We want a benchtop autosampler with a sample rack, to sit beside our metals analysers. Customers run long batches and someone has to stand there swapping tubes. It should dip a needle into each tube in turn while the analyser does the sucking. The rack needs at least 85 15 mL tubes (17 x 100 mm), at least six 50 mL ones (30 x 115 mm) and a 250 mL rinse beaker (62 mm across, 68 at the rim, 93 high). That's 3 kg when full. The rack must lift out for washing and only go back one way round. Tube to neighbouring tube, out and in again, in under 3 s, with the tip within 3 mm of the tube's centre.

Bench space is tight: 520 mm wide, 330 deep, and a shelf 600 above the bench, not counting the cable. Keep it under 5 kg so one person can move it. The analyser gives 24 V, and you may draw 30 W. Everything goes through one 15-way D-sub: supply, step and direction for three axes, enable, and three home signals back. The capillary has an M6 flat-bottom fitting. Samples are dilute acid, so only fluoropolymer may get wet, with a 0.8 mm bore or more all the way. People will spill on it, and they'll leave a cap on a tube. Neither should kill it. If the power goes, nothing may drop.

We'll make 600 a year, and I'd like each to cost us no more than 750 euros to build. We have the usual instrument maker's shop (machining, sheet metal, printing, assembly and test), and regular suppliers for moulding, casting, extrusion, stamping, grinding, coating and circuit boards.

The designer's answer:

**What the brief turns into**

1. **Lift.** The rack floor's top is 90.5 mm above the bench, so a 115 mm tube ends at 205.5. The needle works at 98 and must rise 115 to pass 7.5 over that tube. I give the lift 145 mm, which leaves room for a home switch and stops.
2. **Reach.** Small tubes stand 21.25 or 42.5 apart in rows 18.5 apart: 98 of them, plus eight large ones in front. From the beaker's middle to the last column is 337 mm, and from the front row to the last 131. I give the axes 350 mm sideways (X) and 138 mm front to back (Y).
3. **Width.** The 350 travel, a 60 carriage, two 6 mm buffers and two 2 mm end walls add up to a 426 chassis, inside a 440 base.

**Reaching 106 tubes without a fence in front of the user**

4. **A travelling tower behind the rack.** A bridge over the rack needs a guide at the front, where the hands go. A swinging arm on a fixed post needs about 250 mm of reach. There, one 0.9° half step is 3.9 mm, so it needs a reducer free of backlash. A tower on a straight belt moves 0.1 mm a half step (40 mm a turn over 400).
5. **The rail sits inside the base.** Directly under the tower it would lie open where spills run off. Inside, it costs a 62 mm overhang to the lift rods. A size 12 profile rail with a long block carries that, on a 20 x 20 aluminium bed.
6. **Rear feet on bearers.** The lift rods stand 224 behind the front, but the base is only 196 deep. Two 6 mm bearers put the rear feet at 280, behind the tower. If all 80 N of sampler and tubes stood on one foot, 80 x 118 mm over about 80 mm³ at the countersunk hole gives 118 MPa. The sheet yields near 190.

**An arm that stays up when the power goes**

7. **A screw of 12 mm lead, not a belt.** The lifted parts weigh about 9 N. On a 20-tooth pulley that is 57 mN m, so the arm would fall without a brake. On the screw it is at most 17 mN m (9 x 12 / 2π). Motor detent and nut drag hold about 22, an estimate to be tested. A 2 mm lead would hold better, but needs 4,800 rpm for 160 mm/s; 12 mm needs 800.
8. **Two hollow 12 mm rods in four polymer bushes.** The bushes run dry, cost less than ball guides, and stand 42 apart. The arm's two leads run up inside the rods. The nut floats 0.75 each way under the yoke, so the screw does not fight the guide. Between head and tower the lift could pinch a finger with up to 84 N. So a skirt hangs from the head and covers that gap at every height. In 2 mm ABS, 290 round and 160 long, it is about 1 N of the 9.

| Axis | Needed (estimate) | Working | Peak |
|---|---|---|---|
| X | 6 N | 20 N | 40 N |
| Z | 25 N | 28 N | 84 N |
| Y | under 2 N | 4.5 N | 9 N |

The belt peaks are holding torque over the pulley's 6.37 mm radius: 0.26 N m on X, 0.06 on Y.

**A needle that gives way**

9. **Belt inside the arm.** The arm is a 22 x 45 box tube with a slot in its left wall. An acetal slider runs inside on two 5 mm rods, away from drips. The probe hangs outside, from a holder whose tongue sits in the slider's groove.
10. **A detent for the forgotten cap.** The lift's motor can push with 84 N, and the 3 mm probe tube buckles at about 26. A sprung ball in a groove lets the probe rise at about 11 N, to be tested. A fingertip clicks it back onto its shoulder, which sets the same depth again.
11. **Only fluoropolymer gets wet.** A PTFE liner of 0.86 bore runs from the tip to the M6 port. A PTFE and FEP sleeve seals it to the tube's end, and the tube is PTFE coated.

**Spills, wires and the rack**

12. The drivers sit in the base, because 15 cores cannot feed three motors and their switches directly. The board stands on a pan that drops out below. Kerbs on the deck and round the board's hatch turn liquid away, and drains let it out.
13. A flat cable rolls between base and tower. Two thin leads hang in loops behind the lift and rise through the rods.
14. Four tapered feet under the rack drop into funnels in the deck. They catch a rack set down 3.5 mm off, and their pattern fits one way round.

**Where the 750 euros decide**

15. At 600 a year I pay for six moulds only, where shape and sealing need them. The tower's back is folded sheet and its foot is milled, so neither needs a casting tool. Steppers count from home switches; there are no encoders and no brake.

**Making**

- Moulded ABS: shell, deck, tower cover, head cover. Moulded polypropylene: rack floor and two rack plates. Outer walls lean 1° or 0.5°. The gland's hole and the tower cover's side holes are drilled, which saves slides in the tools.
- Laser-cut aluminium, folded where needed: chassis, service pan, tower frame, motor bracket, bearers, head plate. The tip plate is rolled.
- Laser-cut stainless, 0.8 thick: three switch flags. The badge is cut from film.
- Milled aluminium: carriage, tower foot, yoke, root and tip blocks, skirt blocks, belt clamps. Milled acetal: guide block, slider, probe holder.
- Sawn from extruded section, then machined: rail bed, arm tube.
- Cut from ABS sheet and folded hot: skirt.
- Turned: rod studs, probe head, rack posts and caps. Turned and ground: lift rods, Y rods.
- Cut and coated: probe tube. Two circuit boards.
- Bought, mainly: motors, rail and block, belts, pulleys, idlers, bushes, switches, buffers, ball plunger, liner, gland, plug, dowels and screws.

**Assembly and service**

1. Fit X motor, belt, bed, rail and carriage to the chassis.
2. Lay the chassis in the shell; screw the bearers on from below.
3. Build the tower on its foot: motor, yoke, frame, guide block. Dowels go in before screws.
4. Lower the rods through the bushes into the yoke, and lock them there. Thread the arm's leads up through them, fit the tower's cover and lower the skirt over it.
5. Build the arm, dowel it to the head plate, and bond the studs into the rods while the bushes hold these parallel. Then raise the skirt and screw it to its blocks under the head plate.
6. Screw the tower to the carriage, fit pan and deck, seat the rack, set the probe on its shoulder, fit its ball plunger, set the tip upright at the holder's screws and check the four corner tubes.

For service, the board comes out with the pan's four screws. With the sampler on its side and the tower in mid-travel, the lift motor leaves through the frame's open lower end, together with its screw. Before that the skirt and the tower's cover come off. At full lift the skirt is unscrewed, sprung open at its rear slit and drawn off forwards. Opening it to 71 mm takes about 26 N at each edge and 18 MPa, where ABS yields near 40.

**Check against the brief**

The model that follows still lacks the bench brackets and the acid protection named below, and can't be released without them.

- Tubes: met, 98 small where 85 are asked and 8 large where 6 are, plus the beaker.
- Rack one way round: met. 3 kg load: to be tested.
- Bench: met, 457 of 520 wide over the gland and 290 of 330 deep.
- Shelf: met in use, 545 of 600 at full lift. The capillary and its fitting have the last 55 mm. To change a probe, the sampler must be pulled forward, as the needle's top then rises to 675.
- Mass: 4 to 5 kg estimated, to be weighed.
- Time: met by calculation, about 1.9 s of the 3 allowed between large tubes (two lifts of 0.8 s, one 42.5 mm step of 0.34 s).
- Tip within 3 mm: to be tested. Guide play takes part of it; the largest share is the slider's, 0.07 / 20 x 254 = 0.9 mm.
- 24 V and one D-sub: met, as supply (2), step and direction (6), enable (1) and home signals (3) need 12 of the 15 pins. 30 W: to be tested.
- M6 port: met, 7.5 mm of thread over a flat floor. Wetted parts: fluoropolymer throughout, but the tube's 20 µm coat is to be tested for pinholes.
- Bore: met, 0.86 mm all the way for the 0.8 asked. The hole in the probe's head is 1.8 mm, like the tube's bore, and leaves the 1.68 mm liner free. A 1.6 mm hole would squeeze it over 6.5 mm: with the wall's area unchanged, √(1.6² - 1.68² + 0.86²) leaves 0.69. Whether flange and tip sleeve alone hold the liner is to be tested.
- Spills: kerbs and drains are there, but missed until the probe holder and the bare aluminium withstand acid.
- Forgotten cap, power cut: provided for, to be tested.
- 750 euros: not costed. Parts, tools and labour must be added up before release. Points 8 and 15 serve it.

Weak spots that stay open:

- The lift's working margin is thin, 28 N against 25. It and the hold without power are to be tested with the skirt on. If either falls short, a stronger lift motor must go in.
- Lost steps show only at the next homing, and only the host stops X and Y from moving with the needle down. The buyer has yet to say whether the analyser will home before each batch and always lift first.
- A sideways push of 2 to 6 N at the tip, depending on the tube's temper, bends the probe. The drawing must ask for hard-drawn tube.
- Acid drops must be wiped off the acetal and aluminium, yet a spill mustn't kill the sampler. The probe holder needs an acid-proof plastic, and the bare aluminium a coat.

The worst one, as it can hurt someone:

- Missed: about 10 N rearward on the raised arm tips the sampler, and so does about as much outward with the tower at an end of its travel. Brackets must hold the base down to the bench, and release by hand for moving it or changing a probe. The push they must stand, their grip on the bench and their strength have to be worked out, and the bearers' strength too if they hold it by these.

design.py (build123d, millimetres) builds the pieces and their assembly, and ends with product, the parts list, where each made piece names the folder of its shop programs. Its other words: bodies: what moves as one, the first standing still; joins: how the copies of a body hold; joints: a tree, each at 0 in the pose drawn; after: joints that move first; stops: copies that meet at the end of a range; couples: gears, screws, belts and cables; cables: drawn only; order: each copy with the way it comes from, and how far; show: about six seconds of the product at work; carries: the load of its use; yearly: how many are made in a year; spec: the ratings, loads, sizes and flows of such a product; drives: what moves each axis; tools: tool points with their payload; unit: two parts of one bought reducer or screw; tolerances: datums, sizes and fits that matter, by piece. Part 1 of 4:

FILE: design.py
import functools
import math

from build123d import *


# ---------------------------------------------------------------- sizes
# Mouldings
DRAFT, RIB_DRAFT = 1, 0.5
WALL, COVER_WALL = 3, 2
RIB, RIB_H, ROOT_R = 1.5, 8, 0.7

# Base: x from its middle, y from its front, z from the bench
BASE_W, BASE_D = 440, 196
FOOT_H, SHELL_H, SEAM, DECK_H = 10, 59, 1, 17
BELLY_R, EDGE_R = 10, 2
DECK_Z = FOOT_H + SHELL_H + SEAM
DECK_TOP = DECK_Z + DECK_H
FLOOR_Z = FOOT_H + WALL
LIP_OUT, LIP_IN, LIP_H, LIP_PLAY = 1.5, 2.7, 3, 0.2  # tongue that locates the deck
FEET = [(-180, 12), (180, 12)]
BEARER_X, BEARER_W, BEARER_T, REAR_FOOT_Y, REAR_FOOT_D = 190, 20, 6, 280, 16  # the rear feet stand behind the tower's weight
CORNERS = [(x, y) for x in (-209, 209) for y in (11, BASE_D - 11)]
CORNER_Z, CORNER_BORE = 26, 9  # where the deck's wells stand on the shell's bosses
SLOT_W, SLOT_Z = 402, 56  # way for the tower's foot in the rear wall
SHELL_RIBS, SHELL_GUSSETS = (-155, 60, 110, 155), (-120, -40, 40, 120)
DECK_RIBS = (7, 5)  # across and along
INSERT_D, INSERT_MELT = 5, 0.2  # heat-set M4 inserts
BOSS_D, PILOT_D = 6.5, 2.3  # for 2.9 tapping screws
PEG_D, PEG_H = 6, 2
BADGE_W, BADGE_H, BADGE_T, BADGE_X, BADGE_Z = 47, 28, 0.5, -185, 43
PAN_W, PAN_H, PAN_T, PAN_X = 170, 5, 1, -53
PAN_D, PAN_Y = 72, 40
PAN_HOLES = [(x, y) for x in (-77.5, 77.5) for y in (-26, 26)]
HATCH_W, HATCH_D = 140, 60
HATCH_KERB_H, HATCH_KERB_REAR = 5, 76  # keeps what gets inside away from the board
DECK_KERB_W, DECK_KERB_H, DECK_KERB_Y = 2, 4, 192  # turns a spill away from the rear slot
DRAIN_D, DRAINS = 5, [*[(x, BASE_D - 10) for x in (-160, -80, 0, 80, 160)], (-185, 50), (185, 50)]

# Belt drives, 2 mm pitch
BELT_PITCH, BELT_W, PULLEY_TEETH = 2, 6, 20
BELT_LAND, BELT_BACK, BELT_TOOTH = 0.25, 0.35, 0.7  # from the pitch line to land and back; a tooth's depth
BELT_R = PULLEY_TEETH * BELT_PITCH / (2 * math.pi)
BELT_LEAD = PULLEY_TEETH * BELT_PITCH
LEDGE = BELT_R + BELT_BACK  # the lower run's back lies on a ledge so far under the pulleys' axes
WEB = BELT_W / 2 + 0.2  # from the belt's middle to the face that its clamp is screwed to
RELIEF, RELIEF_Z = BELT_W / 2 + 2, 2  # above the clamp that face steps back, and leaves the free run 2 mm
CLAMP_L, CLAMP_W, CLAMP_H, CLAMP_HOLES, CLAMP_GROOVES, GROOVE_D = 19, 8.2, 8, 10, 9, 1.5
CLAMP_DROP = BELT_R - BELT_LAND - CLAMP_H / 2  # the clamp's screws under the pulleys' axes
CLAMP_THREAD, IDLER_L = 6, 10
TENSION = 3  # length of the motors' slots

# Home switches and their flags
SENSOR_LUG, SENSOR_LUG_T, SENSOR_RISE = 9.5, 3, 23  # slot to screw; the base above the belt's middle
FLAG_T, FLAG_W, FLAG_RISE = 0.8, 6, 14.5
FLAG_OFF = CLAMP_W - WEB + FLAG_T / 2  # from the belt's middle to the flag's

# X axis
X_TRAVEL = 350
SHEET = 2
CHASSIS_W, CHASSIS_D, CHASSIS_Y, CHASSIS_RIM = 426, 84, 94, 11
RAIL_Y, RAIL_L, RAIL_W, RAIL_H, RAIL_WAIST = 162, 410, 12, 8, 10  # miniature profile rail, size 12
RAIL_PITCH, RAIL_HOLE, RAIL_HEAD, RAIL_SINK = 25, 3.5, 6, 4.5
RAIL_SCREWS = [k * RAIL_PITCH for k in range(-8, 9)]
BLOCK_W, BLOCK_L, BLOCK_STEEL, BLOCK_GAP, BLOCK_TOP, BLOCK_HOLES, BLOCK_THREAD = 27, 45.4, 32.4, 3, 13, 20, 3.5  # its long ball block
BED_L, BED_SIDE, BED_WALL, BED_PAD_W, BED_FLOOR, BED_ROOF, BED_SHOULDER = 416, 20, 2, 8, 5, 4.5, 2
BED_Z = FLOOR_Z + SHEET
RAIL_Z = BED_Z + BED_SIDE
CHASSIS_NUT_Y, CHASSIS_SCREW_WAY, BED_HEAD_WAY = 108, 5, 9
CHASSIS_NUTS = [(-BEARER_X, CHASSIS_NUT_Y), (BEARER_X, CHASSIS_NUT_Y)]
BED_ENDS, BED_SCREWS = [(-BEARER_X, RAIL_Y), (BEARER_X, RAIL_Y)], [(-65, RAIL_Y), (65, RAIL_Y)]
CHASSIS_PEGS = [(-140, CHASSIS_NUT_Y), (140, CHASSIS_NUT_Y)]
CHASSIS_WINDOWS = [(-76, 110), (76, 110)]
SLIDE_PLAY, RUBBER_GRIP = 0.04, 0.97  # comes off every ground shaft; a buffer's bore against its shaft
CARRIAGE_Z = X_BELT_Z = RAIL_Z + BLOCK_TOP
X_BELT_Y, X_MOTOR_X, X_IDLER_X, X_SENSOR_X = 106, 191, -201, -203
X_SENSOR_Y = X_BELT_Y - FLAG_OFF
IDLER_EAR_X = X_IDLER_X + 12
SCREEN_X, SCREEN_Z = IDLER_EAR_X - 4.8, 32  # the terminal of the host cable's screen; its sleeve overhangs the ear
X_BUFFER_D, X_BUFFER_L = 12, 6
CARRIAGE_W = CHASSIS_W - 2 * (SHEET + X_BUFFER_L) - X_TRAVEL
CARRIAGE_T, BAR_FRONT, SHELF_FRONT, CARRIAGE_LIP, CARRIAGE_SINK = 10, 147, 120, 3, 5
BAR_REAR = RAIL_Y + BLOCK_W / 2 + CARRIAGE_LIP
STEM_W, STEM_X, STEM_DROP = 20, -4, 10
STEM_REAR = SHELF_FRONT - 1.5  # under the shelf the stem ends before its fillet runs out
X_FLAG_REACH = STEM_X - X_TRAVEL / 2 - X_SENSOR_X + 2
FOOT_SCREWS, FOOT_DOWELS = [(x, RAIL_Y + y) for x in (-18, 18) for y in (-9, 9)], [(-18, RAIL_Y), (18, RAIL_Y)]
GLAND_Y, GLAND_Z, GLAND_THREAD, GLAND_WAY = PAN_Y, 30, 15.2, 15.5  # PG9
RIBBON_Y, RIBBON_X, RIBBON_CORES = 131, -14, 16  # the flat cable's middle in the base, and on the tower's foot

# Tower: x from its middle, y from the plane of the lift rods
TOWER_X, ROD_Y = -171.5, 224
TOWER_W, TOWER_FRONT, TOWER_REAR, TOWER_TOP = 68, 24, 44, 312
TOWER_Z, TOWER_GAP = 18, 0.3
TOWER_H = TOWER_TOP - TOWER_Z
TOWER_R, TOWER_TOP_R = 5, 2.5
WEB_Y = TOWER_REAR - SHEET
ROD_D, ROD_PITCH, ROD_TOP = 12, 30, 321
RODS = [(-ROD_PITCH / 2, 0), (ROD_PITCH / 2, 0)]

# Z axis
Z_TRAVEL, Z_DOWN = 145, 2
TOWER_FOOT_Z, TOWER_FOOT_T, TOWER_FOOT_REAR, NECK_W = CARRIAGE_Z + CARRIAGE_T, 8, WEB_Y - 0.5, 48
TOWER_FOOT_TOP = TOWER_FOOT_Z + TOWER_FOOT_T
FRAME_SIDE_SCREWS, FRAME_DOWELS, FRAME_THREAD, COVER_SCREW_Y, COVER_THREAD = (12, 29), (5, 36), 9.5, -11, 7.5
FRAME_SCREW_Z = TOWER_FOOT_Z + TOWER_FOOT_T / 2
NOTCH_X, NOTCH_Y = -29.5, sum(FRAME_SIDE_SCREWS) / 2  # where the lift motor's lead passes the foot
COVER_LEAN = math.tan(math.radians(RIB_DRAFT))
PILOT_SEAT, MOTOR_SCREW_SINK = 22.2, 3.5
COVER_BOSS_D, COVER_BOSS_Z, COVER_BOSS_Y, COVER_SEAT_Y, BOSS_SEAT, DRIVER_WAY = 5.8, 288, -12, -7.5, 7.5, 7  # the cover's upper screw goes in from behind
LEAD_Y, LEAD, LEAD_L = 18, 12, 195
STOP_Y, STOP_H = -2, 10
YOKE_Z, YOKE_T, YOKE_W, YOKE_FRONT, YOKE_REAR, YOKE_TAIL, YOKE_END = 98, 12, 50, -12, 10, 14, 27
ROD_SEAT, ROD_WAY, ROD_WALL, ROD_EDGE, SET_SCREW_Z = 11, 4, 1, 0.3, 7
ROD_Z = YOKE_Z + YOKE_T - ROD_SEAT
ROD_L = ROD_TOP - ROD_Z
NUT_BARREL, NUT_SEAT, NUT_FLANGE, NUT_FLANGE_T, NUT_HOLE = 10.2, 12, (28, 16), 5.8, 5.5
NUT_HOLES, SHOULDER_D, SHOULDER_L = [(-10, 0), (10, 0)], 4, 6  # the nut floats 0.75 each way on two shoulder screws
LIFT_FLAG_HOLES, LIFT_FLAG_THREAD, LIFT_FLAG_RISE = 8, 6.5, 16
GUIDE_Z, GUIDE_W, GUIDE_FRONT = 257, 56, -18
GUIDE_STEP, GUIDE_NOTCH_W, GUIDE_NOTCH_Y, GUIDE_NOTCH_R = 11, 8.4, 1.5, 3.5  # room for the home switch and its lead
GUIDE_H = TOWER_TOP - COVER_WALL - 0.2 - GUIDE_Z
GUIDE_POCKET, GUIDE_POCKET_R, GUIDE_CHAMFER = (-15, 15, 12, WEB_Y - 4), 9.5, 1.5
GUIDE_SCREWS, GUIDE_DOWELS = [(x, z) for x in (-21, 21) for z in (8, 44)], [(-21, 26), (21, 26)]
Z_BUSH_BORE, Z_BUSH_D, Z_BUSH_L, Z_BUSH_FLANGE, BUSH_FLANGE_T = 12.05, 14, 9, 20, 1
Z_FLANGE_SEAT, BUSH_SINK, GUIDE_THREAD = 20.5, 3, 12
KEEPERS, KEEPER_THREAD = [(-21, 12), (21, 12)], 10.5  # screws whose washers hold the lower bushes in
Z_BUFFER_L = GUIDE_Z - (YOKE_Z + YOKE_T + Z_TRAVEL - Z_DOWN)
Z_SENSOR_Y, SENSOR_THREAD = YOKE_FRONT - FLAG_T / 2, 8.5
STUD_FIT, STUD_PLAY, STUD_IN, STUD_BORE, STUD_NECK, STUD_PILOT, STUD_RELIEF, STUD_OUT = 10.2, 0.08, 12, 3.5, 10, 4.3, 6.7, 16.5
STUD_SEAT, STUD_HOLE, STUD_COLLAR = STUD_IN + 1, 8.03, 1.2
LEAD_D, P_CLIP_T, P_CLIP_W, P_CLIP_REACH = 2.5, 1, 8, 7.5  # the two leads to the arm, and their clips
P_CLIP_X, P_CLIP_Y, P_CLIP_Z, LOOP_Z = 26, WEB_Y - P_CLIP_T - LEAD_D / 2, 175, YOKE_Z - 4
P_CLIP_STUDS = [(side * (P_CLIP_X - P_CLIP_REACH), P_CLIP_Z) for side in (-1, 1)]

# Head: x and y as on the tower
HEAD_Z, HEAD_H, HEAD_REAR, HEAD_R = 326, 59, 48, 2.5
NOSE_W, NOSE_L, NOSE_H = 33, 13, 55
MOUTH_LEFT, MOUTH_RIGHT, MOUTH_H = -14, 12.5, 51
PLATE_Z, PLATE_T, WASHER_T = 327, 3, 1.6
PLATE_TOP = PLATE_Z + PLATE_T
STUD_SHOULDER = PLATE_Z - WASHER_T - ROD_TOP
PILLARS, PILLAR_L = [(-25, 8), (25, 8)], 50
SKIRT_T, SKIRT_X, SKIRT_FRONT, SKIRT_SLIT, SKIRT_LAP = 2, 35.5, -25.5, 2, 3  # its inner faces stand 1.5 off the tower, the rear one 4, and still lap it by 3 at full lift
SKIRT_Z = TOWER_TOP - SKIRT_LAP - Z_TRAVEL + Z_DOWN
SKIRT_L = HEAD_Z - 0.5 - SKIRT_Z
SKIRT_BLOCK_L, SKIRT_BLOCK_H, SKIRT_BLOCK_Y, SKIRT_SCREW_PITCH, SKIRT_SCREW_DROP = 20, 8, 15, 12, 5
SKIRT_SCREWS = [SKIRT_BLOCK_Y - SKIRT_SCREW_PITCH / 2, SKIRT_BLOCK_Y + SKIRT_SCREW_PITCH / 2]

# Arm: x and z from its axis, y from its tip
ARM_W, ARM_H, ARM_WALL, ARM_X, TIP_Y = 22, 45, 2, 9, 11
ARM_L = 204  # its end lies in the head
ARM_Z = PLATE_TOP + ARM_H / 2
ARM_Y = TIP_Y - ROD_Y
BORE_W, BORE_H = ARM_W - 2 * ARM_WALL, ARM_H - 2 * ARM_WALL
TIP_R, TIP_T, TIP_APEX, TIP_PLAY = 57, 0.8, -3, 0.25
TIP_H = BORE_H - 2 * TIP_PLAY
TIP_SLOT_X, TIP_SLOT_Z, TIP_SLOT_L, TIP_SLOT_W, SCALLOP_R, SCALLOP = 5, 5, 6, 1.3, 8, 3

# Y axis
Y_TRAVEL = 138
Y_ROD_D, Y_ROD_Z, Y_ROD_SEAT, Y_ROD_EDGE = 5, 15, 7, 0.5
BLOCK_PLAY, TIP_BLOCK_END, TIP_SCREW_Y = 0.4, 23, 9
Y_IDLER_Y, Y_MOTOR_Y, Y_SENSOR_Y, Y_MOTOR_X = 15, 239, 211, -7
Y_BUFFER_L, SLIDER_L, SLIDER_H, SLIDER_LEFT, SLIDER_RIGHT, BELT_WAY = 2, 20, 39, -8.5, 4.8, 8
FLAG_WAY_X, ROOT_THREAD, IDLER_POCKET, SLIDER_BORE = FLAG_OFF - 1.2, 8, 18, Y_ROD_D + 0.03
SLIDER_START = TIP_BLOCK_END + Y_BUFFER_L
ROOT_Y = SLIDER_START + Y_TRAVEL + SLIDER_L + Y_BUFFER_L
Y_ROD_L = ROOT_Y - TIP_BLOCK_END + 2 * Y_ROD_SEAT - 0.2
ROOT_ROWS = (-5.5, 5.5)
ROOT_SCREWS = [(x, ROOT_Y + y) for x in ROOT_ROWS for y in (3.5, 15.5)]
ROOT_DOWELS, ROOT_DOWEL_DEPTH = [(x, (ROOT_Y + ARM_L) / 2) for x in ROOT_ROWS], 6
Y_FLAG_REACH = Y_SENSOR_Y + 2 - (SLIDER_START + Y_TRAVEL + SLIDER_L / 2)
BRACKET_SCREWS = [(6.5, -8), (6.5, 12)]
TONGUE_L, TONGUE_H, TONGUE_Z, TONGUE_PLAY = 12.5, 7, -9.5, 0.03
FLANK_BAND = 0.015  # plus or minus, on each flank of the tongue and of its groove
HOLDER_SCREWS, HOLDER_THREAD = (3.5, 9.5), 7  # in the slider's full width, between the belt and the lower rod
TONGUE_X = SLIDER_LEFT + 1.2  # floor of the slider's groove, which keeps the probe upright
HOLDER_X, HOLDER_SIDE, HOLDER_STEP, HOLDER_INNER = -30, -23, -15.5, -ARM_W / 2 - 0.5  # faces of the plunger's boss, the nose, the screws' seat and the back
HOLDER_LOW, HOLDER_BOSS, HOLDER_HIGH, HOLDER_FRONT, HOLDER_NOSE = -15, 2.5, 18, -19, 11
HOLDER_BORE, HOLDER_BORE_L, PROBE_WAY = 7, 17, 4  # seat of the probe's shank; below it the tube and its sleeve pass freely
PLUNGER_D, PLUNGER_L, PLUNGER_BALL, PLUNGER_OUT = 5, 14, 3, 0.6  # its ball is pushed in 0.3 of 0.9, and presses with 8 N
ARM_SLOT_L, ARM_SLOT_W, ARM_EDGE = Y_TRAVEL + TONGUE_L, TONGUE_H + 1, 1

# Probe
PROBE_D, PROBE_X, PROBE_TOP, PROBE_HEAD_D, PROBE_HEAD_R = 3, -17, 402, 10, 1.5
PROBE_TIP, PROBE_AHEAD = 98, -HOLDER_FRONT - HOLDER_NOSE / 2
SHOULDER_DROP = PROBE_TOP - ARM_Z - HOLDER_HIGH  # the head's shoulder stands on the holder, and so sets the tip's height
SHANK_D, SHANK_L, SHANK_LEAD, SHANK_EDGE = HOLDER_BORE - 0.08, 14, 1, 0.3
DETENT_Z, DETENT_W, DETENT_DEPTH, DETENT_GRIP, DETENT_ANGLE = 4, 2, 0.6, 0.4, 30  # the shank's groove: its floor from the end, how far the ball stands in it, its flanks
PLUNGER_R = SHANK_D / 2 - DETENT_GRIP  # from the probe's axis to the ball
DETENT_RISE = PLUNGER_BALL / 2 / math.sin(math.radians(DETENT_ANGLE)) - (PLUNGER_BALL / 2 + DETENT_DEPTH - DETENT_GRIP) / math.tan(math.radians(DETENT_ANGLE))
PLUNGER_Z = HOLDER_HIGH - SHANK_L + DETENT_Z + DETENT_RISE  # the ball bears on the lower flank, and draws the shoulder down
PROBE_HEAD_L, PROBE_SEAT, PROBE_SEAT_D = SHOULDER_DROP + SHANK_L, 30, 3.1
LINER_D, LINER_BORE, LINER_OUT, LINER_FLANGE = 1.68, 0.86, 6, 3.2  # PTFE tube AWG 20, free in the head; its flange seals in the port
SLEEVE_L, SLEEVE_BACK, SLEEVE_WALL, SLEEVE_NECK = 15, 1, (0.5, 0.3), 1.5  # shrunk over liner and tube, so far from the tip; its wall on each of them
PROBE_L = PROBE_TOP - PROBE_HEAD_L + PROBE_SEAT - PROBE_TIP - LINER_OUT
PROBE_BORE, LINER_WAY = 1.8, 1.8
PORT_THREAD, PORT_DEPTH = 7.5, 9  # M6 flat-bottom port for the capillary's fitting

# Rack: x and y as on the base
RACK_LEFT, RACK_RIGHT, RACK_FRONT, RACK_REAR = -208, 184, 4, 173
RACK_FLOOR_LEFT, RACK_FLOOR_T, RACK_CUT, RACK_R, RIM_W, FLOOR_RIM = -202, 3.5, 24, 2.5, 1.8, 1.3
RACK_PLATE_T, PLATE_RIM = 3.2, 0.5
TIER, POST_D, POST_EDGE, POST_CAP_D, POST_CAP_H = 35, 10, 0.3, 11, 1.5
POST_THREAD, POST_CAP_L = 14.5, 12
POST_L = TIER - RACK_PLATE_T
RACK_FLOOR_TOP = DECK_TOP + RACK_FLOOR_T
POSTS = [(-166, 47), (-191, 92), (176, 28), (176, 165)]
RACK_FEET = [(-160, 32), (160, 32), (-175, 163), (115, 163)]  # they meet the deck's funnels one way round only
RACK_FOOT_D, RACK_FOOT_H, RACK_FOOT_TIP, RACK_FOOT_CORE = 8, 9, 5.3, 3.4
FUNNELS = [(8.2, 0), (8.2, 2.4), (11.2, 0), (11.2, 0)]  # throat and slot: the first two locate, the others take any shrinkage
FUNNEL_FLARE, FUNNEL_ANGLE, FUNNEL_WALL, FUNNEL_DEPTH = 2.1, 30, 2, RACK_FOOT_H + 0.5
COLUMN, ROW, FIRST_COLUMN, FIRST_ROW, LARGE_ROW = 21.25, 18.5, -153.5, 43, 23.5
SMALL_D, LARGE_D, TALLEST_TUBE = 17.5, 31, 115  # for 17 x 100 and 30 x 115 tubes
ROWS = [(1, 8, 2), (0.5, 15, 1), (0, 16, 1), (0.5, 15, 1), (1, 15, 1), (1.5, 14, 1), (1, 15, 1)]  # first column, holes, columns a step
SMALL_HOLES = [(FIRST_COLUMN + (first + k * step) * COLUMN, FIRST_ROW + row * ROW) for row, (first, count, step) in enumerate(ROWS) for k in range(count)]
LARGE_HOLES = [(FIRST_COLUMN + 2 * k * COLUMN, LARGE_ROW) for k in range(8)]
BEAKER_X, BEAKER_Y, BEAKER_D, BEAKER_RIM, BEAKER_H = -172, FIRST_ROW + 5 * ROW, 62, 68, 93
SLIDER_Y = BEAKER_Y - TIP_Y + PROBE_AHEAD  # the probe is parked in the beaker

# Boards, from their middles
BOARD_T, SOCKET_H = 1.6, 8
BASE_BOARD, BASE_BOARD_RISE = (134, 56), 8
BASE_BOARD_HOLES = [(x, y) for x in (-62, 62) for y in (-23, 23)]
HOST_SOCKET, X_SENSOR_SOCKET, X_MOTOR_SOCKET, BASE_RIBBON_SOCKET = (-60, 0), (-44, 22), (61, 0), (40, 20)
TOWER_BOARD, TOWER_BOARD_Z, TOWER_BOARD_RISE = (58, 42), 225, 6
TOWER_BOARD_HOLES = [(x, y) for x in (-24, 24) for y in (-16, 16)]
Y_MOTOR_SOCKET, Z_MOTOR_SOCKET, Y_SENSOR_SOCKET, Z_SENSOR_SOCKET, TOWER_RIBBON_SOCKET = (-19, 0), (-25.5, 0), (19, 0), (25.5, 0), (0, -13)

# Standards
PITCH = {2.5: 0.45, 3: 0.5, 4: 0.7, 5: 0.8, 6: 1}
CLEAR, CLOSE = {2.5: 2.9, 3: 3.4, 4: 4.5}, {2.5: 2.7, 3: 3.2}
LEAD_IN, SUNK_HEAD = 0.4, 2.24  # chamfer of seats and plugs; an ISO 10642 head in diameters
CLINCH_HOLE = {3: 4.2, 4: 5.4}
DOWEL_D, DOWEL_SEAT, DOWEL_SLIP, DOWEL_DEPTH = 4, 3.97, 4.02, 9  # reamed, for m6 pins
JIG_SLIP = 4.03  # slip holes that are reamed in a jig, in frame, head plate and arm tube
DOWEL_ZONE, PLATE_ZONE, FRAME_ZONE = 0.02, 0.04, 0.05  # position of jig-reamed dowel holes in milled pieces, in flat and in folded sheet
PULL_DOWEL_L, PULL_THREAD, PULL_DEPTH = 10, 3, 6  # DIN 7979 D, in every blind seat
COUNTERBORE = 6.5  # for an ISO 4762 M3 head
NEMA17 = dict(side=42.3, length=34, holes=31, thread=3, deep=4.5, front=8, rear=9, corner=4.5, shaft=24)
NEMA11 = dict(side=28, length=32, holes=23, thread=2.5, deep=2.5, front=6, rear=8, corner=2.5, shaft=20)
MOTOR_PILOT, MOTOR_SHAFT, MOTOR_FLAT = 22, 5, 2

RIGHT, LEFT, REAR, FRONT, UP, DOWN = (1, 0, 0), (-1, 0, 0), (0, 1, 0), (0, -1, 0), (0, 0, 1), (0, 0, -1)
ON, UNDER = (Align.CENTER, Align.CENTER, Align.MIN), (Align.CENTER, Align.CENTER, Align.MAX)
CUT = Mode.SUBTRACT


# ---------------------------------------------------------------- features
def facing(point, way, across=None):
    """The place on a face at point that looks along way."""
    return Plane(origin=point, x_dir=across, z_dir=way).location


def square(pitch):
    return [(x, y) for x in (-pitch / 2, pitch / 2) for y in (-pitch / 2, pitch / 2)]


def span(x0, x1, y0, y1, radius=0, mode=Mode.ADD):
    """A rectangle between its four edges, in the open sketch."""
    with Locations(((x0 + x1) / 2, (y0 + y1) / 2)):
        if radius:
            RectangleRounded(abs(x1 - x0), abs(y1 - y0), radius, mode=mode)
        else:
            Rectangle(abs(x1 - x0), abs(y1 - y0), mode=mode)


def turned(*profile):
    """A solid of revolution about z, through (radius, z) points."""
    with BuildPart() as solid:
        with BuildSketch(Plane.XZ):
            Polygon(*profile, align=None)
        revolve(axis=Axis.Z)
    return solid.part


def drill_point(d):
    return d / 2 / math.tan(math.radians(59))


def tap_drill(d):
    return round(d - PITCH[d], 2)


def hole(d, depth):
    """A flat or through hole at each open location."""
    Cylinder(d / 2, depth, align=UNDER, mode=CUT)


def blind(d, depth):
    """A drilled hole with its point."""
    add(turned((0, 0), (d / 2, 0), (d / 2, -depth), (0, -depth - drill_point(d))), mode=CUT)


def tapped(d, depth):
    """A blind thread, drilled three pitches deeper."""
    blind(tap_drill(d), depth + 3 * PITCH[d])
    hole(d, depth)


def lead_in(d):
    Cone(d / 2, d / 2 + LEAD_IN, LEAD_IN, align=UNDER, mode=CUT)


def dowel_seat(depth=DOWEL_DEPTH):
    """A blind hole that grips a pull dowel."""
    blind(DOWEL_SEAT, depth)
    lead_in(DOWEL_SEAT)


def sunk(d, depth):
    """A through hole for an ISO 10642 head."""
    head, bore = SUNK_HEAD * d / 2, CLEAR[d] / 2
    add(turned((0, 0), (head, 0), (bore, bore - head), (bore, -depth), (0, -depth)), mode=CUT)


def rooted(width, height, angle):
    """The section of a rib or boss on y = 0, so wide at its free end, with draft and a rounded root."""
    root = width + 2 * height * math.tan(math.radians(angle))
    with BuildSketch() as section:
        Trapezoid(root, height, 90 - angle, align=(Align.CENTER, Align.MIN))
        Rectangle(root + 3 * ROOT_R, ROOT_R / 2, align=(Align.CENTER, Align.MAX))
        fillet(section.vertices().group_by(Axis.Y)[1].sort_by(Axis.X)[1:3], ROOT_R)
    return section.sketch


def boss(d, height):
    """A moulded boss at each open location."""
    with BuildPart(mode=Mode.PRIVATE) as solid:
        with BuildSketch(Plane.XZ):
            add(rooted(d, height, DRAFT))
            split(bisect_by=Plane.YZ)
        revolve(axis=Axis.Z)
    add(solid.part)


def peg(d, height):
    Cone(d / 2 + height * math.tan(math.radians(DRAFT)), d / 2, height, align=ON)


def drafted(section, amount, angle):
    """The section drawn along its normal, its walls leaning in by angle."""
    plane = Plane(section.faces()[0])
    with BuildPart() as solid:
        extrude(section, amount=amount)
        draft(solid.faces() - solid.faces().filter_by(plane), plane, math.copysign(1, amount) * angle)
    return solid.part


def cored(d, depth, at):
    """A moulded hole with draft, which is d across at the depth at."""
    lean = math.tan(math.radians(RIB_DRAFT))
    Cone(d / 2 - (depth - at) * lean, d / 2 + at * lean, depth, align=UNDER, mode=CUT)


def bent(t, *line):
    """The section of a sheet along its middle line, bent at an inner radius of one thickness."""
    with BuildSketch() as section:
        with BuildLine():
            FilletPolyline(*line, radius=1.5 * t)
        trace(line_width=t)
    return section.sketch


def tray(w, d, h, t):
    """A sheet with four edges folded up. The walls at +-y run past those at +-x; the corners are relieved."""
    x, y = (w - t) / 2, (d - t) / 2
    with BuildPart() as sheet:
        extrude(Plane.XZ * bent(t, (-x, h), (-x, t / 2), (x, t / 2), (x, h)), amount=d / 2 - 2 * t, both=True)
        extrude(Plane.YZ * bent(t, (-y, h), (-y, t / 2), (y, t / 2), (y, h)), amount=w / 2 - 2 * t, both=True)
        with BuildSketch(Plane.XY.offset(2 * t)):
            with Locations((0, -y), (0, y)):
                Rectangle(w, t)
            with Locations((-x, 0), (x, 0)):
                Rectangle(t, d - 2 * t - 0.6)
        extrude(amount=h - 2 * t)
    return sheet.part


def motor_slots(motor):
    """The slots in which a motor is shifted to tension its belt, about the origin and along x."""
    with BuildSketch() as slots:
        SlotCenterToCenter(TENSION, MOTOR_PILOT + 0.4)
        with Locations(*square(motor["holes"])):
            SlotCenterToCenter(TENSION, CLEAR[motor["thread"]])
    return slots.sketch


def ground_rod(d, length, edge):
    with BuildPart() as rod:
        Cylinder((d - SLIDE_PLAY) / 2, length, align=ON)
        chamfer(rod.edges().filter_by(GeomType.CIRCLE), edge)
    return rod.part


# ---------------------------------------------------------------- base
def base_outline(inset, radius=0, mode=Mode.ADD):
    span(inset - BASE_W / 2, BASE_W / 2 - inset, inset, BASE_D - inset, radius, mode)


@functools.cache
def shell_body(inset=0):
    """The shell's outside, or the room that lies so far inside it."""
    with BuildPart() as body:
        with BuildSketch(Plane.XY.offset(SHELL_H), mode=Mode.PRIVATE) as rim:
            base_outline(inset)
        add(drafted(rim.sketch, inset - SHELL_H, DRAFT))
        fillet(body.edges().filter_by(Axis.Y).group_by(Axis.Z)[0], BELLY_R - inset)
        ends = body.faces().sort_by(Axis.Y)
        fillet([e for end in (ends[0], ends[-1]) for e in end.edges() if e.center().Z < SHELL_H - 1], EDGE_R / 2 if inset else EDGE_R)
    return body.part


def make_shell(drilled=True):
    """Origin under the middle of the front edge."""
    with BuildPart() as shell:
        add(shell_body())
        add(shell_body(WALL), mode=CUT)
        with BuildSketch(Plane.XY.offset(SHELL_H)):  # tongue
            base_outline(LIP_OUT, EDGE_R)
            base_outline(LIP_IN, EDGE_R / 2, CUT)
        extrude(amount=LIP_H)
        with BuildSketch(Plane.XY.offset(WALL)):  # floor ribs before the chassis
            for x in SHELL_RIBS:
                span(x - RIB / 2, x + RIB / 2, WALL, CHASSIS_Y - 2)
        extrude(amount=RIB_H, taper=RIB_DRAFT)
        with BuildSketch(Plane.XY.offset(WALL)):  # gussets of the rear wall
            for x in SHELL_GUSSETS:
                span(x - 1, x + 1, CHASSIS_Y + CHASSIS_D + 4, BASE_D - 2)
        extrude(amount=SLOT_Z - FLOOR_Z - 6, taper=RIB_DRAFT)
        with BuildSketch(Plane.XZ.offset(2 * WALL - BASE_D)):  # slot for the tower's foot
            low, lean = SLOT_Z - FOOT_H, 1
            Polygon((-SLOT_W / 2, low), (SLOT_W / 2, low), (SLOT_W / 2 + lean, SHELL_H + 2 * LIP_H), (-SLOT_W / 2 - lean, SHELL_H + 2 * LIP_H), align=None)
        extrude(amount=-3 * WALL, mode=CUT)
        with BuildSketch(), Locations((PAN_X, PAN_Y)):  # hatch for the board
            RectangleRounded(HATCH_W, HATCH_D, 3)
        extrude(amount=WALL, mode=CUT)
        with BuildSketch(Plane.XY.offset(WALL)):  # kerb round it
            for out, mode in ((RIB, Mode.ADD), (0, CUT)):
                span(PAN_X - HATCH_W / 2 - out, PAN_X + HATCH_W / 2 + out, PAN_Y - HATCH_D / 2 - out, HATCH_KERB_REAR + out, 3 + out, mode)
        extrude(amount=HATCH_KERB_H, taper=RIB_DRAFT)
        with Locations(*[(x, y, WALL) for x, y in CORNERS]):  # bosses for the deck's inserts
            boss(2 * INSERT_D, CORNER_Z - FLOOR_Z)
        with Locations(*[(x, y, CORNER_Z - FOOT_H) for x, y in CORNERS]):
            cored(INSERT_D - INSERT_MELT, CORNER_Z - FLOOR_Z, 4)
        pan_bosses = [(PAN_X + x, PAN_Y + y) for x, y in PAN_HOLES]
        with Locations(*[facing((x, y, 0), DOWN) for x, y in pan_bosses]):
            boss(BOSS_D, PAN_H - PAN_T)
        with Locations(*[(x, y, WALL) for x, y in FEET + pan_bosses]):
            boss(BOSS_D, RIB_H)
        with Locations(*[(x, y, WALL + RIB_H) for x, y in FEET + pan_bosses]):
            cored(PILOT_D, WALL + RIB_H + PAN_H, RIB_H)
        with Locations(*[(x, y, WALL) for x, y in CHASSIS_PEGS]):
            peg(PEG_D, PEG_H)
        for d, places in ((CHASSIS_SCREW_WAY, CHASSIS_NUTS + BED_ENDS), (BED_HEAD_WAY, BED_SCREWS), (DRAIN_D, DRAINS)):
            with Locations(*[(x, y, WALL) for x, y in places]):
                hole(d, WALL)
        if drilled:  # way for the cable gland
            with Locations(facing((-BASE_W / 2, GLAND_Y, GLAND_Z - FOOT_H), LEFT)):
                hole(GLAND_WAY, 2 * WALL)
    return shell.part


@functools.cache
def deck_body(inset=0):
    with BuildPart() as body:
        with BuildSketch():
            base_outline(inset, EDGE_R / 2 if inset else EDGE_R)
        extrude(amount=DECK_H - inset, taper=DRAFT)
        fillet(body.edges().group_by(Axis.Z)[-1], 0.5 if inset else 1.5)
    return body.part


def deck_well():
    """The room in a corner well, from the deck's top down to the seat of its screw."""
    depth = DECK_TOP - CORNER_Z - WALL
    return turned((0, 0), (CORNER_BORE / 2, 0), (CORNER_BORE / 2 - 0.6, -depth), (0, -depth))


def funnel(throat, slot, wall=0):
    """The room that leads a rack's foot home, or the closed cup that lies so far round it. Its slot runs along x."""
    r, depth = throat / 2 + wall, FUNNEL_DEPTH + wall
    side = [(r + FUNNEL_FLARE, 0), (r, -FUNNEL_FLARE / math.tan(math.radians(FUNNEL_ANGLE))), (r - 0.1, -depth)]
    with BuildPart() as room:
        with GridLocations(slot, 0, 2 if slot else 1, 1):
            add(turned((0, 0), *side, (0, -depth)))
        if slot:
            with BuildSketch(Plane.YZ):
                Polygon(*side, *[(-y, z) for y, z in side[::-1]], align=None)
            extrude(amount=slot / 2, both=True)
    return room.part


def make_deck():
    """Origin in the middle of the front rim."""
    xs = [CORNERS[0][0] * (1 - 2 * k / (DECK_RIBS[0] - 1)) for k in range(DECK_RIBS[0])]
    ys = [CORNERS[0][1] + k * (BASE_D - 2 * CORNERS[0][1]) / (DECK_RIBS[1] - 1) for k in range(DECK_RIBS[1])]
    with BuildPart() as deck:
        add(deck_body())
        add(deck_body(WALL), mode=CUT)
        with BuildSketch():  # rebate for the shell's tongue
            base_outline(LIP_OUT - LIP_PLAY, EDGE_R / 2)
        extrude(amount=LIP_H - SEAM, mode=CUT)
        with BuildSketch(Plane.XZ.offset(-BASE_D / 2)), Locations(*[(x, DECK_H - WALL) for x in xs]):
            add(rooted(RIB, RIB_H, RIB_DRAFT), rotation=180)
        extrude(amount=BASE_D / 2 - WALL + 1, both=True)
        with BuildSketch(Plane.YZ), Locations(*[(y, DECK_H - WALL) for y in ys]):
            add(rooted(RIB, RIB_H, RIB_DRAFT), rotation=180)
        extrude(amount=BASE_W / 2 - WALL + 1, both=True)
        with Locations(*[(x, y, DECK_H - WALL) for x, y in CORNERS]):
            Cone(CORNER_BORE / 2 + 1.3, CORNER_BORE / 2 + 1.9, DECK_TOP - WALL - CORNER_Z, align=UNDER)
        with Locations(*[(x, y, DECK_H) for x, y in CORNERS]):
            add(deck_well(), mode=CUT)
            hole(CLEAR[4], DECK_TOP - CORNER_Z)
        for (x, y), size in zip(RACK_FEET, FUNNELS):
            with Locations((x, y, DECK_H)):
                add(funnel(*size, FUNNEL_WALL))
                add(funnel(*size), mode=CUT)
        with BuildSketch(Plane.XY.offset(DECK_H)), Locations((0, DECK_KERB_Y)):
            SlotOverall(SLOT_W, DECK_KERB_W)
        extrude(amount=DECK_KERB_H, taper=DRAFT)
    return deck.part


def make_service_pan():
    """Closes the hatch and carries the base board."""
    with BuildPart() as pan:
        add(tray(PAN_W, PAN_D, PAN_H, PAN_T))
        with BuildSketch():
            with Locations(*PAN_HOLES):
                Circle(CLEAR[3] / 2)
            with Locations(*BASE_BOARD_HOLES):
                Circle(CLINCH_HOLE[3] / 2)
        extrude(amount=PAN_T, mode=CUT)
    return pan.part


def make_badge():
    with BuildPart() as badge:
        with BuildSketch():
            RectangleRounded(BADGE_W, BADGE_H, 1)
        extrude(amount=BADGE_T)
    return badge.part


def make_bearer():
    """Lies under the base, is screwed to chassis and rail bed, and reaches back to a rear foot. Origin underneath, at the base's front."""
    with BuildPart() as bearer:
        with BuildSketch(), Locations((0, (CHASSIS_NUT_Y + REAR_FOOT_Y) / 2)):
            SlotCenterToCenter(REAR_FOOT_Y - CHASSIS_NUT_Y, BEARER_W, rotation=90)
        extrude(amount=BEARER_T)
        with Locations(*[facing((0, y, 0), DOWN) for y in (CHASSIS_NUT_Y, RAIL_Y)]):
            sunk(4, BEARER_T)
    return bearer.part


def make_chassis():
    """Origin under the middle of the front wall's outer face."""
    half, axis = CHASSIS_W / 2, X_BELT_Z - FLOOR_Z
    tab_z, tab_front, tab_rear = axis + SENSOR_RISE, SHEET + 0.3, X_SENSOR_Y + SENSOR_LUG + 7 - CHASSIS_Y
    with BuildPart() as chassis:
        with Locations((0, CHASSIS_D / 2)):
            add(tray(CHASSIS_W, CHASSIS_D, CHASSIS_RIM, SHEET))
        with BuildSketch(Plane.XZ) as ears:  # for motor and idler
            span(X_MOTOR_X - 24, half, 2 * SHEET, axis + 22)
            span(-half, IDLER_EAR_X, 2 * SHEET, axis + 9)
            fillet([v for v in ears.vertices() if v.Y > axis], 3)
        extrude(amount=-SHEET)
        with BuildSketch(Plane.YZ.offset(-half), Plane.YZ.offset(half - SHEET)) as ends:  # they carry the buffers
            span(tab_front, CHASSIS_D - tab_front, 2 * SHEET, axis + CARRIAGE_T / 2 + X_BUFFER_D / 2 + 3)
            fillet([v for v in ends.vertices() if v.Y > axis and v.X > CHASSIS_D / 2], 3)
        extrude(amount=SHEET)
        with BuildSketch(Plane.XZ.offset(-tab_front)):  # tab for the home switch
            add(bent(SHEET, (SHEET / 2 - half, axis), (SHEET / 2 - half, tab_z + SHEET / 2), (X_SENSOR_X + 7, tab_z + SHEET / 2)))
        extrude(amount=tab_front - tab_rear)
        with Locations((X_SENSOR_X, X_SENSOR_Y + SENSOR_LUG - CHASSIS_Y, tab_z + SHEET)):
            hole(CLEAR[3], SHEET)
        with BuildSketch(Plane.XZ):
            with Locations((X_MOTOR_X, axis)):
                add(motor_slots(NEMA17))
            with Locations((X_IDLER_X, axis), (SCREEN_X, SCREEN_Z - FLOOR_Z)):
                Circle(CLINCH_HOLE[3] / 2)
        extrude(amount=-SHEET, mode=CUT)
        with BuildSketch(Plane.XY.shift_origin((0, -CHASSIS_Y, 0))):
            with Locations(*CHASSIS_NUTS):
                Circle(CLINCH_HOLE[4] / 2)
            with Locations(*BED_ENDS, *BED_SCREWS):
                Circle(CLEAR[4] / 2)
            with Locations(*CHASSIS_PEGS):
                SlotCenterToCenter(0.6, PEG_D + 0.4)
            with Locations(*CHASSIS_WINDOWS):
                RectangleRounded(92, 16, 6)
        extrude(amount=SHEET, mode=CUT)
    return chassis.part


def bed_section(stock=0):
    """The rail bed's outline and its hollow as (y, z), with so much stock on the rail's seat and shoulder."""
    half, top, inner, pad = BED_SIDE / 2, BED_SIDE + BED_SHOULDER, BED_SIDE / 2 - BED_WALL, BED_PAD_W / 2
    outline = [(-half, 0), (half, 0), (half, top), (RAIL_W / 2 - stock, top), (RAIL_W / 2 - stock, BED_SIDE + stock), (-half, BED_SIDE + stock)]
    side = [(pad, BED_FLOOR), (pad + BED_WALL, BED_WALL), (inner, BED_WALL), (inner, BED_SIDE - BED_WALL), (pad + BED_WALL, BED_SIDE - BED_WALL), (pad, BED_SIDE - BED_ROOF)]
    return outline, [*side, *[(-y, z) for y, z in side[::-1]]]


def make_rail_bed():
    """A closed section, which takes the tower's tilting moment to the bearers. Origin underneath, below the rail's middle."""
    outline, hollow = bed_section()
    with BuildPart() as bed:
        with BuildSketch(Plane.YZ):
            Polygon(*outline, align=None)
            Polygon(*hollow, align=None, mode=CUT)
        extrude(amount=BED_L / 2, both=True)
        with Locations(*[(x, 0, BED_SIDE) for x in RAIL_SCREWS]):
            hole(3, BED_ROOF)
        with Locations(*[(x, 0, BED_FLOOR) for x, _ in BED_ENDS + BED_SCREWS]):
            hole(4, BED_FLOOR)
    return bed.part


def carriage_plan():
    """A bar over the ball block, a shelf for the flat cable and a stem for the belt, at the height of their top."""
    half, left, right = CARRIAGE_W / 2, STEM_X - STEM_W / 2, STEM_X + STEM_W / 2
    nose, shelf, bar, rear = (y - RAIL_Y for y in (X_BELT_Y - WEB, SHELF_FRONT, BAR_FRONT, BAR_REAR))
    with BuildSketch(Plane.XY.offset(CARRIAGE_T)) as plan:
        Polygon((-half, rear), (-half, shelf), (left, shelf), (left, nose), (right, nose), (right, bar), (half, bar), (half, rear), align=None)
        fillet([v for v in plan.vertices() if v.Y > nose + 1 and abs(v.X) < half - 1], 5.5)
    return plan.sketch


def make_carriage():
    """Origin on the ball block's top; a lip squares it to the block's rear face."""
    nose, web, stem, rear = (y - RAIL_Y for y in (X_BELT_Y - WEB, X_BELT_Y + WEB, STEM_REAR, BAR_REAR))
    with BuildPart() as carriage:
        extrude(carriage_plan(), amount=CARRIAGE_T + STEM_DROP, dir=DOWN)
        with BuildSketch(Plane.YZ):
            span(nose, web, -LEDGE, CARRIAGE_T)  # ledge for the belt
            span(nose, nose + WEB + RELIEF, RELIEF_Z, CARRIAGE_T)  # room for its free run
            span(stem, BLOCK_W / 2, -STEM_DROP, 0)  # seat on the block
            span(stem, rear, -STEM_DROP, -CARRIAGE_LIP)
        extrude(amount=CARRIAGE_W, both=True, mode=CUT)
        with Locations(*[(x, y, CARRIAGE_T) for x, y in square(BLOCK_HOLES)]):
            hole(CLEAR[3], CARRIAGE_T)
            hole(COUNTERBORE, CARRIAGE_SINK)
        with Locations(*[(x, y - RAIL_Y, CARRIAGE_T) for x, y in FOOT_SCREWS]):
            hole(4, CARRIAGE_T)
        with Locations(*[(x, y - RAIL_Y, CARRIAGE_T) for x, y in FOOT_DOWELS]):
            hole(DOWEL_SEAT, CARRIAGE_T)
            lead_in(DOWEL_SEAT)
        with Locations(*[facing((STEM_X + side * CLAMP_HOLES / 2, web, -CLAMP_DROP), FRONT) for side in (-1, 1)]):
            tapped(2.5, CLAMP_THREAD)
    return carriage.part


def make_belt_clamp():
    """Origin between its screws, which run along y. The grooves underneath take nine teeth of the belt."""
    with BuildPart() as clamp:
        with BuildSketch(Plane.XZ):
            Rectangle(CLAMP_L, CLAMP_H)
            with Locations((0, -CLAMP_H / 2)), GridLocations(BELT_PITCH, 0, CLAMP_GROOVES, 1):
                Circle(GROOVE_D / 2, mode=CUT)
            with GridLocations(CLAMP_HOLES, 0, 2, 1):
                Circle(CLEAR[2.5] / 2, mode=CUT)
        extrude(amount=CLAMP_W / 2, both=True)
    return clamp.part


def belt_flag(reach):
    """Screwed on with the belt clamp; its blade reaches over the upper run into the home switch."""
    blade = FLAG_RISE + CLAMP_DROP
    with BuildPart() as flag:
        with BuildSketch() as blank:
            span(-CLAMP_L / 2, CLAMP_L / 2, -CLAMP_H / 2, CLAMP_H / 2)
            span(0, CLAMP_L / 2, 0, blade)
            span(0, reach, blade - FLAG_W / 2, blade + FLAG_W / 2)
            fillet(blank.vertices(), 1)
            with GridLocations(CLAMP_HOLES, 0, 2, 1):
                Circle(CLEAR[2.5] / 2, mode=CUT)
        extrude(amount=FLAG_T)
    return flag.part


def make_x_flag():
    return belt_flag(X_FLAG_REACH)


def make_y_flag():
    return belt_flag(Y_FLAG_REACH)


def board(size, holes):
    with BuildPart() as laminate:
        with BuildSketch():
            Rectangle(*size)
            with Locations(*holes):
                Circle(CLOSE[3] / 2, mode=CUT)
        extrude(amount=BOARD_T)
    return laminate.part


def make_base_board():
    return board(BASE_BOARD, BASE_BOARD_HOLES)


def make_tower_board():
    return board(TOWER_BOARD, TOWER_BOARD_HOLES)


# ---------------------------------------------------------------- tower
def make_tower_foot():
    """Origin underneath, between the lift rods. Its neck reaches through the base's slot onto the carriage."""
    half, shoulder, top = TOWER_W / 2 - SHEET, COVER_WALL - TOWER_FRONT, TOWER_FOOT_T
    with BuildPart() as foot:
        with BuildSketch() as plan:
            flank = half + shoulder * COVER_LEAN
            Polygon((-flank, shoulder), (flank, shoulder), (half, 0), (half, TOWER_FOOT_REAR), (-half, TOWER_FOOT_REAR), (-half, 0), align=None)
            span(-NECK_W / 2, NECK_W / 2, BAR_FRONT - ROD_Y, shoulder)
            fillet([v for v in plan.vertices() if abs(v.Y) > 1], 3.5)
            with Locations((-half, NOTCH_Y)):  # notch for the lift motor's lead
                SlotOverall(20, 8, mode=CUT)
        extrude(amount=top)
        with Locations((0, LEAD_Y, top)):
            hole(PILOT_SEAT, top)
            with Locations(*square(NEMA17["holes"])):
                hole(CLEAR[3], top)
                hole(COUNTERBORE, MOTOR_SCREW_SINK)
        with Locations((0, STOP_Y, top)):
            hole(4, top)
        with Locations(*[(x, y - ROD_Y, top) for x, y in FOOT_SCREWS]):
            sunk(4, top)
        with Locations(*[(x, y - ROD_Y, top) for x, y in FOOT_DOWELS]):
            hole(DOWEL_SLIP, top)
        with Locations(*[facing((x, y - ROD_Y, 0), DOWN) for x, y in FOOT_DOWELS]):
            lead_in(DOWEL_SLIP)
        with Locations(facing((0, LEAD_Y, 0), DOWN)):
            lead_in(PILOT_SEAT)
        with Locations(*[facing((side * half, y, top / 2), (side, 0, 0)) for side in (-1, 1) for y in FRAME_SIDE_SCREWS]):
            tapped(4, FRAME_THREAD)
        with Locations(*[facing((side * half, y, top / 2), (side, 0, 0)) for side in (-1, 1) for y in FRAME_DOWELS]):
            dowel_seat()
        with Locations(*[facing((side * half, COVER_SCREW_Y, top / 2), (side, 0, 0)) for side in (-1, 1)]):
            tapped(3, COVER_THREAD)
    return foot.part


def frame_dowels():
    """Where the frame's dowels stand in its outer faces, and the way they look: four at the foot, two at the guide block."""
    return [*[((side * TOWER_W / 2, y, FRAME_SCREW_Z), (side, 0, 0)) for side in (-1, 1) for y in FRAME_DOWELS], *[((x, TOWER_REAR, GUIDE_Z + z), REAR) for x, z in GUIDE_DOWELS]]


def make_tower_frame(drilled=True):
    """The tower's off-white back; dowels square it to the foot, and the guide block to it. Origin at its lower end, between the lift rods."""
    with BuildPart() as frame:
        with Locations(facing((0, TOWER_REAR, TOWER_H / 2 - 2 * SHEET), FRONT, UP)):
            add(tray(TOWER_H + 4 * SHEET, TOWER_W, TOWER_REAR - TOWER_GAP, SHEET))
        split(bisect_by=Plane.XY)  # open below, so that the lift motor drops out with its screw
        with Locations(*[(x, y, TOWER_H) for x, y in RODS]):
            hole(ROD_D + 1, SHEET)
        with BuildSketch(Plane.XZ.offset(-WEB_Y)):
            with Locations(*[(x, GUIDE_Z - TOWER_Z + z) for x, z in GUIDE_SCREWS]):
                Circle(CLEAR[4] / 2)
            with Locations(*[(x, TOWER_BOARD_Z - TOWER_Z + z) for x, z in TOWER_BOARD_HOLES]):
                Circle(CLINCH_HOLE[3] / 2)
            with Locations(*[(x, z - TOWER_Z) for x, z in P_CLIP_STUDS]):
                Circle(3 / 2)
            with Locations((0, COVER_BOSS_Z - TOWER_Z)):
                Circle(DRIVER_WAY / 2)
        extrude(amount=-SHEET, mode=CUT)
        with BuildSketch(Plane.YZ), Locations(*[(y, FRAME_SCREW_Z - TOWER_Z) for y in FRAME_SIDE_SCREWS]):
            Circle(CLEAR[4] / 2)
        extrude(amount=TOWER_W, both=True, mode=CUT)
        if drilled:
            with Locations(*[facing((x, y, z - TOWER_Z), way) for (x, y, z), way in frame_dowels()]):
                hole(JIG_SLIP, SHEET)
    return frame.part


@functools.cache
def tower_cover_body(inset=0):
    with BuildPart() as body:
        with BuildSketch(Plane.XZ, mode=Mode.PRIVATE) as rim:
            span(inset - TOWER_W / 2, TOWER_W / 2 - inset, -inset, TOWER_H - inset)
        add(drafted(rim.sketch, TOWER_FRONT - inset, RIB_DRAFT))
        fillet(body.edges().filter_by(Axis.Z).group_by(Axis.Y)[0], TOWER_R - inset)
        fillet([e for e in body.faces().sort_by(Axis.Z)[-1].edges() if e.center().Y < -1], TOWER_TOP_R - inset)
    return body.part

def make_tower_cover(drilled=True):
    """The blue front. It is open below, which airs the motor and lets it be tilted and drawn up off the standing tower. Origin as for the frame."""
    foot, boss_length = TOWER_FOOT_Z - TOWER_Z, COVER_BOSS_Y + TOWER_FRONT - COVER_WALL
    with BuildPart() as cover:
        add(tower_cover_body())
        add(tower_cover_body(COVER_WALL), mode=CUT)
        with BuildSketch(Plane.XZ.offset(TOWER_FRONT - COVER_WALL), mode=Mode.PRIVATE) as rib:  # ribs
            Rectangle(TOWER_W - 2 * COVER_WALL + 0.4, RIB)
        with Locations(*[(0, 0, TOWER_H / 2 + z) for z in (-60, 0, 60)]):
            add(drafted(rib.sketch, -3, DRAFT))
        with BuildSketch(Plane.XZ.offset(TOWER_FRONT)):  # slot for the foot's neck and the flat cable
            span(-NECK_W / 2 - 4, NECK_W / 2 + 4, -COVER_WALL, foot + TOWER_FOOT_T + 4, 1)
        extrude(amount=-COVER_WALL, mode=CUT)
        with BuildSketch(Plane.XY.offset(TOWER_H)):  # notches for the rods
            with Locations(*[(x, 0.5) for x, _ in RODS]):
                Circle(ROD_D / 2 + 1)
        extrude(amount=-2 * COVER_WALL, mode=CUT)
        with Locations(facing((0, COVER_WALL - TOWER_FRONT, COVER_BOSS_Z - TOWER_Z), REAR)):
            boss(COVER_BOSS_D, boss_length)
            with Locations((0, 0, boss_length)):
                cored(PILOT_D, boss_length + COVER_WALL / 4, boss_length / 2)  # into the wall, against a sink mark
        if drilled:  # for a screw at each side
            with Locations(*[facing((side * TOWER_W / 2, COVER_SCREW_Y, foot + TOWER_FOOT_T / 2), (side, 0, 0)) for side in (-1, 1)]):
                hole(CLEAR[3], 2 * COVER_WALL)
    return cover.part


def make_guide_block():
    """Holds the four bushes of the lift rods. Origin underneath, between them."""
    with BuildPart() as block:
        with BuildSketch():
            span(-GUIDE_W / 2, GUIDE_W / 2, GUIDE_FRONT, WEB_Y, 2)
            span(*GUIDE_POCKET, GUIDE_POCKET_R, CUT)
            with Locations(*RODS):
                Circle(Z_BUSH_D / 2, mode=CUT)
        extrude(amount=GUIDE_H)
        chamfer(block.faces().sort_by(Axis.Z)[-1].outer_wire().edges(), GUIDE_CHAMFER)  # clears the frame's bend
        with BuildSketch():
            span(-GUIDE_W / 2, GUIDE_W / 2, GUIDE_FRONT, YOKE_FRONT)
            span(-GUIDE_NOTCH_W / 2, GUIDE_NOTCH_W / 2, GUIDE_FRONT, GUIDE_NOTCH_Y, GUIDE_NOTCH_R)
        extrude(amount=GUIDE_STEP, mode=CUT)
        for z, way, sink in ((0, DOWN, BUSH_FLANGE_T), (GUIDE_H, UP, BUSH_SINK)):
            with Locations(*[facing((x, y, z), way) for x, y in RODS]):
                hole(Z_FLANGE_SEAT, sink)
                with Locations((0, 0, -sink)):
                    lead_in(Z_BUSH_D)
        with Locations(*[facing((x, y, 0), DOWN) for x, y in KEEPERS]):
            tapped(4, KEEPER_THREAD)
        with Locations(*[facing((x, WEB_Y, z), REAR) for x, z in GUIDE_SCREWS]):
            tapped(4, GUIDE_THREAD)
        with Locations(*[facing((x, WEB_Y, z), REAR) for x, z in GUIDE_DOWELS]):
            dowel_seat()
        with Locations(facing((0, GUIDE_FRONT, COVER_BOSS_Z - GUIDE_Z), FRONT)):
            hole(BOSS_SEAT, COVER_BOSS_Y - GUIDE_FRONT)
            hole(CLEAR[3], COVER_SEAT_Y - GUIDE_FRONT)
        with Locations(facing((0, WEB_Y, COVER_BOSS_Z - GUIDE_Z), REAR)):
            hole(DRIVER_WAY, WEB_Y - COVER_SEAT_Y)
        with Locations(facing((0, Z_SENSOR_Y + SENSOR_LUG, GUIDE_STEP), DOWN)):
            tapped(3, SENSOR_THREAD)
    return block.part


def make_yoke():
    """Joins the rods' lower ends and rests on the lead nut's flange. Origin underneath, between the rods."""
    with BuildPart() as yoke:
        with BuildSketch() as plan:
            span(-YOKE_W / 2, YOKE_W / 2, YOKE_FRONT, YOKE_REAR)
            span(-YOKE_TAIL, YOKE_TAIL, YOKE_REAR, YOKE_END)
            fillet([v for v in plan.vertices() if abs(v.X) > YOKE_TAIL + 1 or v.Y > LEAD_Y], 3)
            fillet([v for v in plan.vertices() if abs(v.X) < YOKE_TAIL + 1 and v.Y < LEAD_Y], 5.5)
            with Locations(*RODS):
                Circle(ROD_WAY / 2, mode=CUT)
            with Locations((0, LEAD_Y)):
                Circle(NUT_SEAT / 2, mode=CUT)
                with Locations(*NUT_HOLES):
                    Circle(3 / 2, mode=CUT)
        extrude(amount=YOKE_T)
        with Locations(*[(x, y, YOKE_T) for x, y in RODS]):
            hole(ROD_D, ROD_SEAT)
            lead_in(ROD_D)
        with Locations(facing((0, LEAD_Y, 0), DOWN)):
            lead_in(NUT_SEAT)
        with Locations(*[facing((x, YOKE_FRONT, SET_SCREW_Z), FRONT) for x, _ in RODS]):
            hole(4, -YOKE_FRONT)
        with Locations(*[facing((side * LIFT_FLAG_HOLES / 2, YOKE_FRONT, YOKE_T / 2), FRONT) for side in (-1, 1)]):
            tapped(2.5, LIFT_FLAG_THREAD)
    return yoke.part


def make_lift_flag():
    with BuildPart() as flag:
        with BuildSketch() as blank:
            Rectangle(LIFT_FLAG_HOLES + 8, 8)
            span(-FLAG_W / 2, FLAG_W / 2, 0, LIFT_FLAG_RISE)
            fillet(blank.vertices(), 1)
            with GridLocations(LIFT_FLAG_HOLES, 0, 2, 1):
                Circle(CLEAR[2.5] / 2, mode=CUT)
        extrude(amount=FLAG_T)
    return flag.part


def make_lift_rod():
    """A ground tube; a lead to the arm runs up inside it."""
    with BuildPart() as rod:
        add(ground_rod(ROD_D, ROD_L, ROD_EDGE))
        with Locations((0, 0, ROD_L)):
            hole(ROD_D - 2 * ROD_WALL, ROD_L)
            hole(STUD_FIT, STUD_SEAT)
    return rod.part


def stud_profile():
    """The rod stud's outside as (radius, z), from the bonded spigot to the tip of its M8 x 1 thread. A plain pilot fills the head plate's reamed hole."""
    spigot, neck, pilot, relief = (STUD_FIT - STUD_PLAY) / 2, STUD_NECK / 2, STUD_SHOULDER + STUD_PILOT, STUD_RELIEF / 2
    return [(spigot - 0.4, -STUD_IN), (spigot, 1 - STUD_IN), (spigot, 0), (ROD_D / 2 - 0.1, 0), (ROD_D / 2 - 0.1, ROD_EDGE), (neck, STUD_COLLAR), (neck, STUD_SHOULDER),
            (4, STUD_SHOULDER), (4, pilot), (relief, pilot), (relief, pilot + 2), (4, pilot + 2), (4, STUD_OUT - 0.7), (3.3, STUD_OUT)]


def make_rod_stud():
    """Origin where its collar meets the rod's end."""
    with BuildPart() as stud:
        with BuildSketch(Plane.XZ):
            Polygon((STUD_BORE / 2, -STUD_IN), *stud_profile(), (STUD_BORE / 2, STUD_OUT), align=None)
        revolve(axis=Axis.Z)
    return stud.part


# ---------------------------------------------------------------- head and arm
def make_head_plate():
    """Origin underneath, between the lift rods."""
    inset = COVER_WALL + 0.5
    with BuildPart() as plate:
        with BuildSketch() as blank:
            span(inset - TOWER_W / 2, TOWER_W / 2 - inset, inset - TOWER_FRONT, HEAD_REAR - inset)
            span(ARM_X + inset + 0.7 - NOSE_W / 2, ARM_X - inset - 0.7 + NOSE_W / 2, inset - TOWER_FRONT - NOSE_L, 0)
            fillet(blank.vertices(), 1.5)
            with Locations(*RODS):
                Circle(STUD_HOLE / 2, mode=CUT)
            with Locations(*[(ARM_X + x, ARM_Y + y) for x, y in ROOT_DOWELS]):
                Circle(JIG_SLIP / 2, mode=CUT)
            with Locations(*PILLARS):
                Circle(CLEAR[3] / 2, mode=CUT)
        extrude(amount=PLATE_T)
        with Locations(*[facing((ARM_X + x, ARM_Y + y, 0), DOWN) for x, y in ROOT_SCREWS]):
            sunk(3, PLATE_T)
        with Locations(*[(ARM_X + x, ARM_Y + Y_MOTOR_Y + y, PLATE_T) for x, y in BRACKET_SCREWS]):
            hole(3, PLATE_T)
    return plate.part


@functools.cache
def head_cover_body(inset=0):
    """The motor box with the lower nose from which the arm comes."""
    with BuildPart() as body:
        for x, width, front, rear, height in ((0, TOWER_W, -TOWER_FRONT, HEAD_REAR, HEAD_H), (ARM_X, NOSE_W, -TOWER_FRONT - NOSE_L, 0, NOSE_H)):
            with BuildSketch():
                span(x + inset - width / 2, x + width / 2 - inset, front + inset, rear - inset)
            box = extrude(amount=height - inset, taper=DRAFT, mode=Mode.PRIVATE).solid()
            add(box.fillet(HEAD_R - inset, [e for e in box.edges() if e.center().Z > 1]))
    return body.part
